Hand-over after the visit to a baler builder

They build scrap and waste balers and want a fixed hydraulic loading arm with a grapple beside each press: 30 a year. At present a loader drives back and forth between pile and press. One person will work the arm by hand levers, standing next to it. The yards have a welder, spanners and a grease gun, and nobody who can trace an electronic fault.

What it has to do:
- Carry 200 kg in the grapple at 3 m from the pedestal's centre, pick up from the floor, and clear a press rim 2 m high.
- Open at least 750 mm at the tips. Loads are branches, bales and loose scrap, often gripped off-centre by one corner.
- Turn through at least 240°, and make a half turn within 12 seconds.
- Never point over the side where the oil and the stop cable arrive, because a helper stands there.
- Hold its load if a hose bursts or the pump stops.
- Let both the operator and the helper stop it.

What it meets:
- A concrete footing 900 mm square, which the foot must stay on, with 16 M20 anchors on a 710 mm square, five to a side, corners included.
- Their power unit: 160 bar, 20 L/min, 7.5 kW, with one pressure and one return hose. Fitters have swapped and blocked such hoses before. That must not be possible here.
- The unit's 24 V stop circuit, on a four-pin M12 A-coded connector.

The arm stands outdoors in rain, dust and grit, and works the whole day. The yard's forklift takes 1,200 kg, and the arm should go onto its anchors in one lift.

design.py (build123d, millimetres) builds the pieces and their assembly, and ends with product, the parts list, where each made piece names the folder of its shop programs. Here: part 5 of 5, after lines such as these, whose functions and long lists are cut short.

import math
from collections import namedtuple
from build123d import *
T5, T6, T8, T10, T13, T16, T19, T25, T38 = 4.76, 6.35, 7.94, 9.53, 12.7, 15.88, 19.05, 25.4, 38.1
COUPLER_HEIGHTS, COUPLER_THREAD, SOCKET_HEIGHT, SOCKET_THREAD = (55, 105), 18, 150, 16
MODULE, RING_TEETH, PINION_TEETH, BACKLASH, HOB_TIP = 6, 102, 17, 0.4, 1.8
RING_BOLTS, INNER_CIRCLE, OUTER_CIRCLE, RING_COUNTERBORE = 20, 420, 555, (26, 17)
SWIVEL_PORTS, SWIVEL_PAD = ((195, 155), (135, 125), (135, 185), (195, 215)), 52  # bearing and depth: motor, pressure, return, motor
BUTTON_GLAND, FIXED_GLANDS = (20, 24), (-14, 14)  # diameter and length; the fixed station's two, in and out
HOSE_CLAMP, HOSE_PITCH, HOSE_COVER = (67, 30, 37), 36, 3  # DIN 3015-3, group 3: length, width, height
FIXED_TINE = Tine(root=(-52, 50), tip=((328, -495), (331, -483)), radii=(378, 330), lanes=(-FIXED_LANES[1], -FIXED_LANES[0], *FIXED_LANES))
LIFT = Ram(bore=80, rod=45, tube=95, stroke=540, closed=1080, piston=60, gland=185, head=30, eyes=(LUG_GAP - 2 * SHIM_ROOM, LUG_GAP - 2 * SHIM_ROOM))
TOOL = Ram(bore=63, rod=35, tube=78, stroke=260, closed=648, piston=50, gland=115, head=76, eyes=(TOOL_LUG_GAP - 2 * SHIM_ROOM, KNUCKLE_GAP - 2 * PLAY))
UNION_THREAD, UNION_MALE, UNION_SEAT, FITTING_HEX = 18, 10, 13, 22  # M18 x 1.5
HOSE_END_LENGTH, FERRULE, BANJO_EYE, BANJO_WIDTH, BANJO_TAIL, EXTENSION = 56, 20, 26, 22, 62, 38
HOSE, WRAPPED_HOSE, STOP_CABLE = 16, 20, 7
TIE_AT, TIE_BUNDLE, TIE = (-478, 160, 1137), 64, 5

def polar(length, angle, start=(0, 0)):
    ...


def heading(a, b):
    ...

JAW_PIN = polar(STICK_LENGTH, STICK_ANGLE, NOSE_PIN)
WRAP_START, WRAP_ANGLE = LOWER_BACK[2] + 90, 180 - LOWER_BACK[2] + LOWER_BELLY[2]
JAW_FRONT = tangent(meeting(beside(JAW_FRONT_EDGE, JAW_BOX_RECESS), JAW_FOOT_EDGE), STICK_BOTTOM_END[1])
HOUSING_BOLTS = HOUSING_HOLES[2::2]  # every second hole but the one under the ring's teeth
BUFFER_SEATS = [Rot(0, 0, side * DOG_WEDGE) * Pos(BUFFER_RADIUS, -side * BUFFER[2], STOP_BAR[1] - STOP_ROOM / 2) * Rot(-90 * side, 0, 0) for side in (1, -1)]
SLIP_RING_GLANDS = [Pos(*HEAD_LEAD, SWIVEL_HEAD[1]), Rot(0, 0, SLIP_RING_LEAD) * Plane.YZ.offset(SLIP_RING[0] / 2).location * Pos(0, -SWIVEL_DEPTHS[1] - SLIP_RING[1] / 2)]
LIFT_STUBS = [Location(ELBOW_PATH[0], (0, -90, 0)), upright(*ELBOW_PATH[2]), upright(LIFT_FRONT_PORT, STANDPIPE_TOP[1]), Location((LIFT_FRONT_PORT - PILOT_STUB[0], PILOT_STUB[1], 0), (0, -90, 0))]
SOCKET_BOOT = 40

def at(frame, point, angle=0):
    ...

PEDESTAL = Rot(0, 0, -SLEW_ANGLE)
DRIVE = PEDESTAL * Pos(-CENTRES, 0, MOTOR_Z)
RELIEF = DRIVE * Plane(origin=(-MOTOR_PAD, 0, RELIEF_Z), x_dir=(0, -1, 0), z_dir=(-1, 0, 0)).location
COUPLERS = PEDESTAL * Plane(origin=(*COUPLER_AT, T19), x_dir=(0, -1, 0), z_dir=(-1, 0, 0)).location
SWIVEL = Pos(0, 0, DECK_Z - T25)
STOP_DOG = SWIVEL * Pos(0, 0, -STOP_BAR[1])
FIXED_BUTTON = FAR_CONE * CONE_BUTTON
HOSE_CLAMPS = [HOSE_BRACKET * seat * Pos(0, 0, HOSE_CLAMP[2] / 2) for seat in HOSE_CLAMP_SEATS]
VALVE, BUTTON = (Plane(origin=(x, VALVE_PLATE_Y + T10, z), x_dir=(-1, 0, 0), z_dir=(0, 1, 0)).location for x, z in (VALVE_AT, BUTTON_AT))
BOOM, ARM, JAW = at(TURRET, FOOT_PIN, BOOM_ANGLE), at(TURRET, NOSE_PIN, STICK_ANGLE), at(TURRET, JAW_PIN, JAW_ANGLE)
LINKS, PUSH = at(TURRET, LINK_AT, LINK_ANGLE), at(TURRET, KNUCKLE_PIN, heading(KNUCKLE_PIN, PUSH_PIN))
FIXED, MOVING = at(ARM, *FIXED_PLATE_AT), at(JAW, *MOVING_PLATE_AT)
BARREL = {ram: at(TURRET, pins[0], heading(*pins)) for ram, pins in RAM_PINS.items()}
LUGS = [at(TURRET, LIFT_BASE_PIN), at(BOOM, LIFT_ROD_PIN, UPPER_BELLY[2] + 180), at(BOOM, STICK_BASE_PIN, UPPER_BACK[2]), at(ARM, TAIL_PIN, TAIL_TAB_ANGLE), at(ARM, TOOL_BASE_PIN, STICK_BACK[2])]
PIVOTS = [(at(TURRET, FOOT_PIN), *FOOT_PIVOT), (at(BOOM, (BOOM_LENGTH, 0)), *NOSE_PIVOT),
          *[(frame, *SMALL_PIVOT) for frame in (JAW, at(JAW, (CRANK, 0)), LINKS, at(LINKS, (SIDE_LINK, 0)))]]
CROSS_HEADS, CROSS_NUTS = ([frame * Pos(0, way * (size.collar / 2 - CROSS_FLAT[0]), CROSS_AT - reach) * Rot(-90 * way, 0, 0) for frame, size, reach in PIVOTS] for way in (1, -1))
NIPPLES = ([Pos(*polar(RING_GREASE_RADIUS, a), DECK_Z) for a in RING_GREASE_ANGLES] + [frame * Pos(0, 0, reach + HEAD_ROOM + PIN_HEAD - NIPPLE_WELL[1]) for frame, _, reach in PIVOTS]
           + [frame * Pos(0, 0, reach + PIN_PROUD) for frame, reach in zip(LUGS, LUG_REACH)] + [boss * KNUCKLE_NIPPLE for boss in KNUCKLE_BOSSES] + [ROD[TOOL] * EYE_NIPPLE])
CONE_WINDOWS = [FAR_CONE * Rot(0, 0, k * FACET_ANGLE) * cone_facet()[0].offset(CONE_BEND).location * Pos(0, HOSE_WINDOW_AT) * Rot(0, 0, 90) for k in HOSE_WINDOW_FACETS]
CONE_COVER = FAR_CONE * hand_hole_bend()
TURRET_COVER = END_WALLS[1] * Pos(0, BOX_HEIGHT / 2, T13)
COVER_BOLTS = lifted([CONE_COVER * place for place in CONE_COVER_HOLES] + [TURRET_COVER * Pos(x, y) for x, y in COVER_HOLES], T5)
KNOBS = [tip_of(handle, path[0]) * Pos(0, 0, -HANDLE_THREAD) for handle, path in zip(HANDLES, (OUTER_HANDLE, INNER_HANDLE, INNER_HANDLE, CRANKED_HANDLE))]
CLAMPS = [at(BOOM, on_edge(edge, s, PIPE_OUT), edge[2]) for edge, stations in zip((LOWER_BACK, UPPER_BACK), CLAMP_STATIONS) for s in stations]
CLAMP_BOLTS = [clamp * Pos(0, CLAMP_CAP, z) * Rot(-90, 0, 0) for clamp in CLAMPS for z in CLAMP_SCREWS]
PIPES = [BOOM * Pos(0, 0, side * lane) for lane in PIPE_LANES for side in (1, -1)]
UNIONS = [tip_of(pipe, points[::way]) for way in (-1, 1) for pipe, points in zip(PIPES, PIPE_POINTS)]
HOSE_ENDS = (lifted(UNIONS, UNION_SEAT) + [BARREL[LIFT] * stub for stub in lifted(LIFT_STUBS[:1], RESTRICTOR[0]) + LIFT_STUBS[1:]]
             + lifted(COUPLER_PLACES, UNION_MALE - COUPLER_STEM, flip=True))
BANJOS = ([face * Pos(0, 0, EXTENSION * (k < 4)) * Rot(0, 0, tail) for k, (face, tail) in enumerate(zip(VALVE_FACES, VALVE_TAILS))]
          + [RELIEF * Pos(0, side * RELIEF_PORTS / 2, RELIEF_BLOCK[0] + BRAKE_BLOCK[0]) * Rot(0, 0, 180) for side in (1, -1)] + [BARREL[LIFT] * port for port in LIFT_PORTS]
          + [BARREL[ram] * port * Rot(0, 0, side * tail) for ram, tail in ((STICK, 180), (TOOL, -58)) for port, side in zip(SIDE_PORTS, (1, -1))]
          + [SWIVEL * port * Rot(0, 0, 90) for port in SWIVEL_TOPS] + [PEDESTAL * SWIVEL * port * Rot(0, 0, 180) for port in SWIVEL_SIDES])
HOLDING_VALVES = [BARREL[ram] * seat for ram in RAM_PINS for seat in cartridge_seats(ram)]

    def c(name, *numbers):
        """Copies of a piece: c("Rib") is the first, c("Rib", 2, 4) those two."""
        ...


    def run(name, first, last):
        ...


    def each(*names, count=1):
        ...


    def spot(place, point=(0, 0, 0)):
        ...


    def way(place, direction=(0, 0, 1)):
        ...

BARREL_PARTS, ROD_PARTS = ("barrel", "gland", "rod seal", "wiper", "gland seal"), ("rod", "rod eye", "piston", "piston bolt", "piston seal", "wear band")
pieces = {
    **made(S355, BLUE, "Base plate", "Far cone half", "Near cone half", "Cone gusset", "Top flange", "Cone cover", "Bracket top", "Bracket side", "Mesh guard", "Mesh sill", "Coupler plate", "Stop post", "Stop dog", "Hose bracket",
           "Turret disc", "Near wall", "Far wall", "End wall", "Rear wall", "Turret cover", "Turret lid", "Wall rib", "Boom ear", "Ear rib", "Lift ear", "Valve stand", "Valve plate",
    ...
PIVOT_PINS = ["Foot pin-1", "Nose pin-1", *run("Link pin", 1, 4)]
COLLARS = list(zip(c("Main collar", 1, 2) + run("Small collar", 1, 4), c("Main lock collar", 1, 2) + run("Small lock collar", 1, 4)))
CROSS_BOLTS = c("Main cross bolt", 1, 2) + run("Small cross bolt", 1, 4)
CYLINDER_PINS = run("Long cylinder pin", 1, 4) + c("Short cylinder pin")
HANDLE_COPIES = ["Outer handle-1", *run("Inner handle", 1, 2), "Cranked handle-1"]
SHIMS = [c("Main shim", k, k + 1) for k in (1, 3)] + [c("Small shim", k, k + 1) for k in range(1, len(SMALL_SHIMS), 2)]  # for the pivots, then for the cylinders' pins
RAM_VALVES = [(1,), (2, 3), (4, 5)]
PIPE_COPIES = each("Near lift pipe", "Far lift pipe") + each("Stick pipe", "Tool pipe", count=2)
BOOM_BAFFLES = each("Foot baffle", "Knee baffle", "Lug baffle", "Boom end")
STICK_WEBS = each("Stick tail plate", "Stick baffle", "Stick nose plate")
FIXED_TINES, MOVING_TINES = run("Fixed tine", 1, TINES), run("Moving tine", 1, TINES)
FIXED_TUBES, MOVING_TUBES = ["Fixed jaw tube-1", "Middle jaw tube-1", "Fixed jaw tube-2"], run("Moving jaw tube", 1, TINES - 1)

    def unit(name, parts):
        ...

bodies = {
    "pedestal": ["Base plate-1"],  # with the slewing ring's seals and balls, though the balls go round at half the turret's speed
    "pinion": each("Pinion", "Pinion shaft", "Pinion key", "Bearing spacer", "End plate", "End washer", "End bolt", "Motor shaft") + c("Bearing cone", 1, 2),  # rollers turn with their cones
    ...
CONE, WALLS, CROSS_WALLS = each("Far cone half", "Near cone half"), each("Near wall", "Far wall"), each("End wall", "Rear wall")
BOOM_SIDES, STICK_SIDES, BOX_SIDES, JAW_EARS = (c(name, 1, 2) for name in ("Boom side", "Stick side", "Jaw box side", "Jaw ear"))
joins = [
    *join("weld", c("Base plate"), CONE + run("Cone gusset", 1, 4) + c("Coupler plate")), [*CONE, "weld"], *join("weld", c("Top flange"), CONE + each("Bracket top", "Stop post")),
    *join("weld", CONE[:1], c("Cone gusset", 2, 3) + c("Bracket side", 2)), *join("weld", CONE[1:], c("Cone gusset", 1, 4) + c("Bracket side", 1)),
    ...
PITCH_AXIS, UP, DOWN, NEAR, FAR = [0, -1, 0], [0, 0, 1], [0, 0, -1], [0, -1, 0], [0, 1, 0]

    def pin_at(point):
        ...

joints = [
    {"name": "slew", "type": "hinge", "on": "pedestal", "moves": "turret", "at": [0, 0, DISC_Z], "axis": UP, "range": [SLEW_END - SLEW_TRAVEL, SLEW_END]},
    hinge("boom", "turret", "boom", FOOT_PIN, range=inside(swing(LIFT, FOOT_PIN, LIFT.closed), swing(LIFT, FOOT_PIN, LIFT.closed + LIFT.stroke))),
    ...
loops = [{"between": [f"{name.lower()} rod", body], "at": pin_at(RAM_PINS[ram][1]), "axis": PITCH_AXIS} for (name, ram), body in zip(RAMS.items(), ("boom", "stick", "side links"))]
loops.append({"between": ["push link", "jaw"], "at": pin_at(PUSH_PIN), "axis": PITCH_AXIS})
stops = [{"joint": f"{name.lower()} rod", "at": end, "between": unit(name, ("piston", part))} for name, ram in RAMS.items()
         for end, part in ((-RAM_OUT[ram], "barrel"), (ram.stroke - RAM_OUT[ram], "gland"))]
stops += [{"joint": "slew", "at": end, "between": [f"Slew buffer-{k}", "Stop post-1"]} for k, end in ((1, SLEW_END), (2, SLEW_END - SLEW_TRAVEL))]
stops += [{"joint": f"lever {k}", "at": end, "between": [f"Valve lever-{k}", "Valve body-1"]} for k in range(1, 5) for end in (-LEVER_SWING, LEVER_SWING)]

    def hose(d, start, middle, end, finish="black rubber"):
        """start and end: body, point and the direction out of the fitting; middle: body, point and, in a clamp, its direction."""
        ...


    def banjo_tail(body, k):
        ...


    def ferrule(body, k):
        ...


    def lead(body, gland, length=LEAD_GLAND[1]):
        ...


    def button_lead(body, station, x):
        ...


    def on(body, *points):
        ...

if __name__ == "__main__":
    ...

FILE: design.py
    def in_clamp(k):
        clamp, x = HOSE_CLAMPS[k // 2], HOSE_PITCH / 2 * (-1) ** k
        return [("turret", spot(clamp, (x, face * HOSE_CLAMP[1] / 2, 0)), way(clamp, (0, -1, 0))) for face in (1, -1)]

    def in_tie(k):
        x, y = polar((TIE_BUNDLE - WRAPPED_HOSE) / 2, 60 * k, TIE_AT)
        return x, y, TIE_AT[2]

    # From the top clamp down: valve port, way to the clamp, way to the tie, place in the tie, way onward, hose end on the boom.
    # The clamps turn the hoses upward, so that the slack of a raised boom goes outward: at every angle, hoses and clamps pass 25 or more above the pinion's guard.
    LOOPS = [(4, [], (-404, 231, 979), 0, [(-364, 114, 1277), (-196, 72, 1404)], 4), (8, [], (-440, 217, 975), 5, [(-368, 64, 1290), (-186, -32, 1412)], 3),
             (3, [(-108, 301, 845)], (-440, 243, 946), 1, [(-372, 141, 1277), (-217, 99, 1378)], 6), (7, [(-102, 285, 810)], (-445, 214, 912), 4, [(-414, 74, 1271), (-234, -37, 1384)], 5),
             (2, [(-116, 294, 782)], (-461, 259, 892), 2, [(-404, 108, 1307), (-239, 57, 1401)], 2), (6, [(-50, 301, 786)], (-467, 243, 877), 3, [(-417, 88, 1310), (-257, 15, 1401)], 1)]

    # Valve port, way through the turret's wall, banjo on the swivel's head.
    TURRET_LINES = [(1, [(102, 305, 767), (40, 235, 723), (12, 135, 724)], 22), (5, [(93, 273, 751), (46, 207, 719)], 19), (9, [(-6, 259, 733), (-20, 170, 719)], 20),
                    (10, [(-51, 249, 727), (-41, 113, 726)], 21)]
    # Banjo on the swivel's body, way through a window of the cone, banjo on the brake block or hose end at the couplers.
    MOTOR_LINES = [(23, [(-62, 215, 500), (-150, 320, 470), (-384, 311, 395)], 11), (26, [(-62, 217, 468), (-150, 310, 430), (-379, 306, 352)], 12)]
    SUPPLY_LINES = [(24, [(158, 163, 505), (254, 241, 442), (274, 264, 212), (249, 316, 82)], 17), (25, [(156, 161, 478), (225, 203, 429), (236, 246, 230), (171, 315, 142)], 18)]
    # The stop cable's way from the turret's button to the slip ring, from there to the pedestal's button, and on to the socket.
    STOP_LINES = ([(-96, 224, 820), (-45, 194, 756), (-4, 124, 754), (-8, 38, 774)], [(99, 103, 431), (159, 164, 455), (190, 208, 412), (170, 236, 345), (110, 252, 332)],
                  [(75, 277, 305), (128, 305, 238), (108, 337, 178)])

    # Supply: oil at 160 bar and 20 L/min from a separate 7.5 kW power unit, through the quick coupler (P), the screwed return (T) and the swivel, to the valve's ports.
    # Hoses are DN10 to SAE 100R17: 210 bar, least bend radius 65. None crosses the slew, and the two outside the pedestal stand still.
    # The two from the boom to the lift cylinder brush the boom's lower edge as it moves, and wear a guard wrap. The two along that cylinder bow sideways, as a hose shortens under pressure
    # The two loops to the tool cylinder slide on the boom's nose and the stick's sides as the stick folds, and wear the same wrap. The plate edges under them are dressed round
    # Spool 1 (left): two hoses and two pipes to the stick cylinder; port reliefs and cartridges open at 120 bar on its cap side, 160 on its rod side.
    # Spool 2: the same to the tool cylinder, 120 bar on both sides. Spool 3: the same to the lift cylinder, 160 bar on its cap side, 80 on its rod side, from which a branch pilots its cartridge.
    # Lowering sends 29.3 L/min out of the lift cylinder's cap side. The restrictor passes that freely and only acts if the load runs ahead, so the rod side needs no more than the pilot's 25 to 40 bar.
    # Spool 4: through the swivel to the brake block, whose counterbalance valves shut when the pressure fails, and on to the slew motor's relief block,
    # which passes 7.5 L/min and returns the rest at the motor's pressure.
    # The cartridges hold the boom, and the stick and the jaw both ways, if a hose bursts or the pump stops.
    # Stop circuit: 24 V PELV, 0.5 A from a 2 A fuse in the power unit's cabinet, through the socket, the pedestal's button, the slip ring and the turret's button (two NC contacts each,
    # in series; 4 x 0.75 mm2), to the pump contactor's coil. The cabinet, which has a stop of its own, stands outside the sweep.
    cables = [
        *[hose(WRAPPED_HOSE, banjo_tail("turret", port), on("turret", *before) + in_clamp(k) + on("turret", belly, in_tie(slot)) + on("boom", *after), ferrule("boom", end))
          for k, (port, before, belly, slot, after, end) in enumerate(LOOPS)],
        hose(WRAPPED_HOSE, ferrule("boom", 7), on("boom", (576, -165, 1500), (674, -174, 1449)) + on("lift barrel", (798, -53, 1451)), ferrule("lift barrel", 15)),
        hose(WRAPPED_HOSE, ferrule("boom", 8), on("boom", (527, 163, 1497), (576, 161, 1443)) + on("lift barrel", (702, 67, 1425)), ferrule("lift barrel", 14)),
        hose(HOSE, ferrule("lift barrel", 13), on("lift barrel", (485, 68, 1009)), banjo_tail("lift barrel", 13)),
        hose(HOSE, ferrule("lift barrel", 16), on("lift barrel", (584, -66, 1049)), banjo_tail("lift barrel", 14)),
        *[hose(HOSE, ferrule("boom", end), on("boom", (835, y, z)), banjo_tail("stick barrel", port)) for end, port, y, z in ((9, 15, -140, 1912), (10, 16, 140, 1950))],
        hose(WRAPPED_HOSE, ferrule("boom", 11), on("boom", (1930, -112, 1552), (2040, -152, 1450)) + on("stick", (2170, -130, 1265), (2310, -110, 1188), (2424, -101, 1291), (2469, -76, 1432)), banjo_tail("tool barrel", 17)),
        hose(WRAPPED_HOSE, ferrule("boom", 12), on("boom", (1925, 118, 1530), (2010, 170, 1370)) + on("stick", (2060, 150, 1230), (2150, 130, 1175), (2300, 110, 1290), (2440, 85, 1415)), banjo_tail("tool barrel", 18)),
        *[hose(HOSE, banjo_tail("turret", port), on("turret", *points), banjo_tail("turret", end)) for port, points, end in TURRET_LINES],
        *[hose(HOSE, banjo_tail("pedestal", port), on("pedestal", *points), banjo_tail("pedestal", end)) for port, points, end in MOTOR_LINES],
        *[hose(WRAPPED_HOSE, banjo_tail("pedestal", port), on("pedestal", *points), ferrule("pedestal", end)) for port, points, end in SUPPLY_LINES],
        hose(STOP_CABLE, button_lead("turret", BUTTON, 0), on("turret", *STOP_LINES[0]), lead("turret", SWIVEL * SLIP_RING_GLANDS[0])),
        hose(STOP_CABLE, lead("pedestal", PEDESTAL * SWIVEL * SLIP_RING_GLANDS[1]), on("pedestal", *STOP_LINES[1]), button_lead("pedestal", FIXED_BUTTON, FIXED_GLANDS[0])),
        hose(STOP_CABLE, button_lead("pedestal", FIXED_BUTTON, FIXED_GLANDS[1]), on("pedestal", *STOP_LINES[2]),
             ("pedestal", spot(COUPLERS, (0, SOCKET_HEIGHT, T10 - SOCKET_BOOT)), way(COUPLERS, (0, 0, -1)))),
        {"d": TIE, "finish": "white plastic",
         "through": [["turret", [*polar((TIE_BUNDLE + TIE) / 2, angle, TIE_AT), TIE_AT[2]], [*polar(1, angle + 90), 0]] for angle in range(0, 361, 60)]},
    ]

    # ============================================================ order of assembly
    def put(copies, direction=UP, travel=150):
        return {"put": copies, "from": direction, "travel": travel}

    def one_by_one(copies, directions, travel=150):
        return [put([copy], direction, travel) for copy, direction in zip(copies, directions)]

    def both_sides(*names, first=1, travel=150):
        return [step for name in names for step in one_by_one(c(name, first, first + 1), (NEAR, FAR), travel)]

    def screwed(name, places, first=1, travel=60, back=False):
        """Copies that each come along their own axis."""
        return [put(c(name, first + k), way(place, (0, 0, -1 if back else 1)), travel) for k, place in enumerate(places)]

    def group(name, *steps):
        return {"group": name, "steps": list(steps)}

    def up(frame, sign=1):
        return way(frame, (0, sign, 0))

    def bushed(size, first, count):
        return [step for k in range(first, first + count, 2) for step in both_sides(f"{size} bush", f"{size} dust seal", first=k, travel=80)]

    def collared(k):
        return one_by_one(COLLARS[k], (NEAR, FAR))

    def shimmed(k):
        return put(SHIMS[k], way([*[frame for frame, _, _ in PIVOTS], *LUGS][k], (0, 1, 0)), 100)

    def pivot_steps(k):
        return [shimmed(k), put([PIVOT_PINS[k]], NEAR, 400), put([CROSS_BOLTS[k]], way(CROSS_HEADS[k]), 100), put(c("Lock nut", k + 1), way(CROSS_NUTS[k]), 20), put(c("Grease nipple", k + 3), NEAR, 30)]

    def pin_steps(k):
        return [group(f"pin {k + 1}", put([CYLINDER_PINS[k]]), put(c("Pin tab", k + 1), FAR, 30)), shimmed(len(PIVOTS) + k), put([f"@pin {k + 1}"], FAR, 200),
                put(c("Tab washer", k + 1), FAR, 30), put(c("Tab bolt", k + 1), FAR, 40), put(c("Grease nipple", k + 9), NEAR, 30)]

    def through_hand_hole(k, cover):
        """A banjo of the swivel and its bolt: from the port to the hole's height, over to the slew axis, and out."""
        off, hole = [50 * v for v in way(BANJOS[k - 1])], spot(cover)
        x, y, z = spot(BANJOS[k - 1], ((BANJO_TAIL - BANJO_EYE / 2) / 2, 0, 50))
        return [{"put": c(name, k), "path": [off, [0, 0, hole[2] - z], [-x, -y, 0], [2 * hole[0], 2 * hole[1], 0]]} for name in ("Banjo", "Banjo bolt")]

    def stop_station(base, k, direction):
        return [put(c(base), direction), put(c("Button screw", 2 * k - 1, 2 * k), direction, 50), put(c("Button lid", k) + c("Button head", k), direction)]

    def buffered(k):
        direction = way(STOP_DOG * BUFFER_SEATS[k - 1])
        return [put(c("Slew buffer", k), direction, 50), put(c("Buffer screw", 2 * k - 1, 2 * k), direction, 60)]

    def cylinder(name, k):
        return group(f"{name} cylinder", put(unit(name, BARREL_PARTS + ROD_PARTS)), *both_sides("Eye bush", first=4 * k + 1, travel=60), *both_sides("Eye bush", first=4 * k + 3, travel=60),
                     *[put(c("Holding valve", n), way(HOLDING_VALVES[n - 1]), 60) for n in RAM_VALVES[k]])

    BOOM_UP, STICK_UP = up(BOOM), up(ARM)
    order = [
        put(c("Base plate")), put(run("Cone gusset", 1, 4)), *one_by_one(CONE, (UP, UP), 600), put(c("Top flange")),
        *one_by_one(c("Bracket side", 1, 2), [way(PEDESTAL, (-1, 0, 0))] * 2), put(c("Bracket top"), way(PEDESTAL, (-1, 0, 0))), put(each("Coupler plate", "Stop post", "Mesh sill")),
        *screwed("Cone grommet", CONE_WINDOWS, travel=30), *stop_station("Fixed button base", 2, way(FIXED_BUTTON)),
        group("pinion shaft", put(c("Pinion shaft")), put(c("Bearing cone", 1), UP, 200), put(c("Bearing spacer"), UP, 200)),
        group("cartridge", put(c("Bearing housing")), put(c("Bearing cup", 1), DOWN), put(c("Bearing cup", 2)), put(["@pinion shaft"], DOWN, 280), put(c("Bearing cone", 2)), put(c("Shaft seal")),
              put(c("Pinion key"), way(DRIVE, (1, 0, 0)), 30)),
        put(["@cartridge"], DOWN, 150), put(run("Housing washer", 1, len(HOUSING_BOLTS))), put(run("Housing bolt", 1, len(HOUSING_BOLTS))),
        put(each("Motor case", "Motor shaft"), DOWN, 80), put(c("Motor screw", 1, 2), DOWN, 260),
        put(c("Relief block"), way(RELIEF)), put(c("Brake block"), way(RELIEF)), put(run("Block screw", 1, 4), way(RELIEF), 110),
        put(each("Inner ring", "Ring gear", "Ball row") + c("Ring seal", 1, 2)), put(run("Ring screw", 1, RING_BOLTS), UP, 100),

        group("turret", put(c("Turret disc")), put(CROSS_WALLS), *one_by_one(WALLS, (NEAR, FAR)), put(run("Wall rib", 1, 4), UP, 350), put(c("Lift ear", 1, 2), [1, 0, 0]),
              put(c("Turret lid")), put(c("Boom ear", 1, 2)), put(run("Ear rib", 1, 4)), *collared(0), put(c("Valve stand", 1, 2), FAR), put(c("Valve plate"), FAR),
              put(c("Hose bracket"), FAR), put(c("Stop dog"), DOWN), *buffered(1), *buffered(2),
              put(c("Wall grommet"), FAR, 30), put(c("Access plug", 1, 2), UP, 30), put(each("Swivel core", "Swivel body"), DOWN), put(run("Swivel screw", 1, 4), DOWN, 40)),
        put(["@turret"], UP, 350), put(run("Ring washer", 1, RING_BOLTS), UP, 20),
        *[put(c("Ring nut", k + 1), [*polar(1, 360 * k / RING_BOLTS - 90), 0], 200) for k in reversed(range(RING_BOLTS // 2))],
        put(c("Ring nut", RING_BOLTS // 2 + 1), NEAR, 200),  # it passes the end of the mesh sill
        *[put(c("Ring nut", k + 1), [*polar(1, 360 * k / RING_BOLTS), 0], 60) for k in range(RING_BOLTS // 2 + 1, RING_BOLTS)],
        put(run("Ring bolt", 1, RING_BOLTS), UP, 130), put(c("Grease nipple", 1, 2), UP, 30), put(c("Pinion")), put(c("End plate")), put(c("End washer")), put(c("End bolt")),
        put(c("Mesh guard")), put(c("Cover bolt", 9, 10), UP, 60),
        put(c("Valve body") + run("Valve lever", 1, 4), FAR), put(run("Valve screw", 1, 4), FAR, 100), put(run("Port extension", 1, 4), FAR, 40),
        *[step for k, handle in enumerate(HANDLE_COPIES) for step in (group(f"handle {k + 1}", put([handle]), put(c("Handle nut", k + 1), DOWN, 30), put(c("Knob", k + 1), way(KNOBS[k]), 30)),
                                                                     put([f"@handle {k + 1}"], UP, 30))],
        *stop_station("Button base", 1, FAR),
        cylinder("Lift", 0), put(["@Lift cylinder"], way(BARREL[LIFT], (1, 0, 0))), *pin_steps(0),

        *[group(f"boom side {k}", put(c("Boom side", k)), put(c("Top backing", k) + c("Bottom backing", k), inward),
                put([f"{name}-{k}" for name in ("Foot doubler", "Knee strap", "Boom strap")], outward)) for k, inward, outward in ((1, FAR, NEAR), (2, NEAR, FAR))],
        group("boom", put(c("Boom bottom")), put(BOOM_BAFFLES, BOOM_UP), *one_by_one(["@boom side 1", "@boom side 2"], (NEAR, FAR)), put(c("Foot boss"), NEAR, 250), put(c("Boom top"), BOOM_UP),
              put(c("Foot wrap"), way(BOOM, (*polar(1, WRAP_START + WRAP_ANGLE / 2), 0))), *both_sides("Nose cheek"), *collared(1), put(c("Nose lip"), up(BOOM, -1)),
              put(c("Lift pad"), up(LUGS[1])), put(c("Lift lug", 1, 2), up(LUGS[1])), put(c("Stick pad"), up(LUGS[2])), put(c("Stick lug", 1, 2), up(LUGS[2])),
              *one_by_one(run("Pipe saddle", 1, 4), map(up, CLAMPS), 60), *bushed("Main", 1, 2), *one_by_one(PIPE_COPIES[::-1], [up(at(BOOM, (0, 0), 10))] * 6),
              *one_by_one(run("Pipe cap", 1, 4), map(up, CLAMPS), 60), *screwed("Clamp bolt", CLAMP_BOLTS, travel=30), *screwed("Pipe union", UNIONS, travel=30)),
        put(["@boom"], UP, 300), *pivot_steps(0), *pin_steps(1),

        group("stick", put(c("Stick bottom")), put(STICK_WEBS, STICK_UP), *both_sides("Stick side"), put(c("Stick boss") + c("Small boss", 1, 2), NEAR, 200), put(c("Stick top"), STICK_UP),
              *both_sides("Tail doubler", "Tail boss", "Stick strap"), put(c("Tool lug", 1, 2), STICK_UP), *both_sides("Jaw box side"), put(c("Jaw box front"), way(ARM, (*polar(-1, JAW_FRONT[2]), 0)), 300),
              put(c("Fixed jaw plate"), up(FIXED, -1)), put(c("Jaw box floor"), way(FIXED, (-1, 0.3, 0)), 200),
              *both_sides("Fixed gusset", travel=300), put(FIXED_TUBES, up(FIXED, -1), 50), put(FIXED_TINES, up(FIXED, -1), 60),
              *bushed("Main", 3, 2), *bushed("Small", 1, 4)),
        put(["@stick"], [1, 0, 0], 300), *pivot_steps(1),
        cylinder("Stick", 1), put(["@Stick cylinder"], UP, 200), *pin_steps(2), *pin_steps(3),
        cylinder("Tool", 2), put(["@Tool cylinder"], up(BARREL[TOOL])), *pin_steps(4),
        group("push link", put(c("Push web")), *both_sides("Push bar"), put(c("Small boss", 3), way(PUSH, (1, 0, 0))), *both_sides("Knuckle boss"), *bushed("Small", 5, 4)),
        put(["@push link"], [1, 0, 0]),
        *[group(f"side link {k}", put(c("Side link", k)), put(c("Link rib", k) + [COLLARS[4][k - 1], COLLARS[5][k - 1]], outward)) for k, outward in ((1, NEAR), (2, FAR))],
        *one_by_one(["@side link 1", "@side link 2"], (NEAR, FAR)), *pivot_steps(4), *pivot_steps(5),
        group("jaw", put(c("Moving jaw plate")), put(JAW_EARS, up(MOVING)), *both_sides("Moving gusset", travel=250), put(MOVING_TUBES, up(MOVING, -1), 50), put(MOVING_TINES, up(MOVING, -1), 60),
              *collared(2), *collared(3)),
        put(["@jaw"], [1, 0, 0], 500), *pivot_steps(2), *pivot_steps(3), *screwed("Grease nipple", NIPPLES[13:], 14, 30),

        put(each("Coupler", "Return union", "Stop socket"), way(COUPLERS), 60), put(c("Coupler nut", 1, 2), way(COUPLERS, (0, 0, -1)), 40),
        put(c("Restrictor"), way(BARREL[LIFT] * LIFT_STUBS[0]), 20), *screwed("Hose end", HOSE_ENDS, travel=20),
        *[step for k in (*range(5, 11), *range(1, 5), *range(11, 19)) for step in screwed("Banjo", BANJOS[k - 1:k], k) + screwed("Banjo bolt", BANJOS[k - 1:k], k)],

        *[step for first, cover in ((19, TURRET_COVER), (23, CONE_COVER)) for k in range(first, first + len(SWIVEL_PORTS)) for step in through_hand_hole(k, cover)],
        put(c("Cone cover"), way(CONE_COVER, (1, 0, 0)), 60), put(c("Turret cover"), way(TURRET_COVER), 60), *screwed("Cover bolt", COVER_BOLTS, travel=30),
        put(c("Hose shell", 1, 3, 5), FAR, 50), put(c("Hose shell", 2, 4, 6), FAR, 30), put(run("Hose cover", 1, 3), FAR, 30), put(run("Hose bolt", 1, 3), FAR, 60),
    ]

    GRIP = spot(ARM, (1650, -150, 0))
    OUTER_TIP = spot(FIXED, (FIXED_TINE.tip[0][0], FIXED_TINE.tip[0][1] - T13, FIXED_TINE.lanes[0]))
    BITE = pin_at(polar(1, heading(JAW_PIN, OUTER_TIP[::2]) - 90))
    product = {
        "name": "Hydraulic pedestal arm with grapple",
        "yearly": 30,
        "pieces": pieces,
        "bodies": bodies,
        "joins": joins,
        "joints": joints,
        "loops": loops,
        "stops": stops,
        "couples": [{"follows": "pinion", "drive": "slew", "ratio": -RING_TEETH / PINION_TEETH, "between": ["Pinion-1", "Ring gear-1"]}],
        # The motor gives 540 N m at 100 bar and 640 at its relief's 120. The lift cylinder pushes 80 kN and pulls 27, the stick's pushes 60 and pulls 55, and the tool's pushes 37.
        # At 20 L/min the boom rises at 9 to 12 degrees a second and comes down at 12 to 18; the stick rises at 15 on its longest lever; the jaw shuts in 2.4 seconds.
        # A cylinder's rated and peak torque are those on its shortest and longest lever, lifting or closing; its rod slides in a loop, and the drive is named at the hinge
        "drives": [{"joint": "slew", "by": ["Motor case-1", "Motor shaft-1"], "rated": 3000, "peak": 3600, "speed": 18},
                   {"joint": "boom", "by": ["Lift barrel-1", "Lift rod-1"], "rated": 25000, "peak": 36000, "speed": 11},
                   {"joint": "stick", "by": ["Stick barrel-1", "Stick rod-1"], "rated": 11000, "peak": 20000, "speed": 15},
                   {"joint": "jaw", "by": ["Tool barrel-1", "Tool rod-1"], "rated": 5000, "peak": 6900, "speed": 36}],
        "tools": [{"on": "Fixed jaw plate-1", "at": GRIP, "payload_kg": 200}],
        "cables": cables,
        "order": order,
        "show": [{"move": {"boom": 22, "jaw": 80, "lever 2": -10, "lever 3": 10}, "seconds": 1.2}, {"move": {"boom": 10, "stick": -12, "lever 1": 10, "lever 2": 0, "lever 3": -10}, "seconds": 0.8},
                 {"move": {"jaw": 8, "lever 1": 0, "lever 2": 10, "lever 3": 0}, "seconds": 0.8}, {"move": {"boom": 38, "stick": -45, "lever 1": 10, "lever 2": 0, "lever 3": 10}, "seconds": 1.1},
                 {"move": {"slew": -70, "stick": -15, "lever 1": -10, "lever 3": 0, "lever 4": 10}, "seconds": 1.5}, {"move": {"jaw": 80, "lever 1": 0, "lever 2": -10, "lever 4": 0}, "seconds": 0.8}],
        "carries": [{"on": c("Fixed tine", 2, 3), "newtons": 2000}],
        "stands": False,
        "mounted": ["Base plate-1"],  # on 16 M20 anchors, which belong to the foundation
        "spec": {"grams": 900000,
                 "loads": [{"on": "Fixed tine-1", "newtons": 8900, "way": BITE, "at": OUTER_TIP}],  # the jaw's whole force on one outer tine
                 "flows": [{"of": "oil", "bar": 160, "in": spot(UNIONS[k], (0, 0, UNION_SEAT)), "out": spot(UNIONS[k + len(PIPES)], (0, 0, UNION_SEAT)), "bore": 6} for k in (0, 2, 4)]},
    }
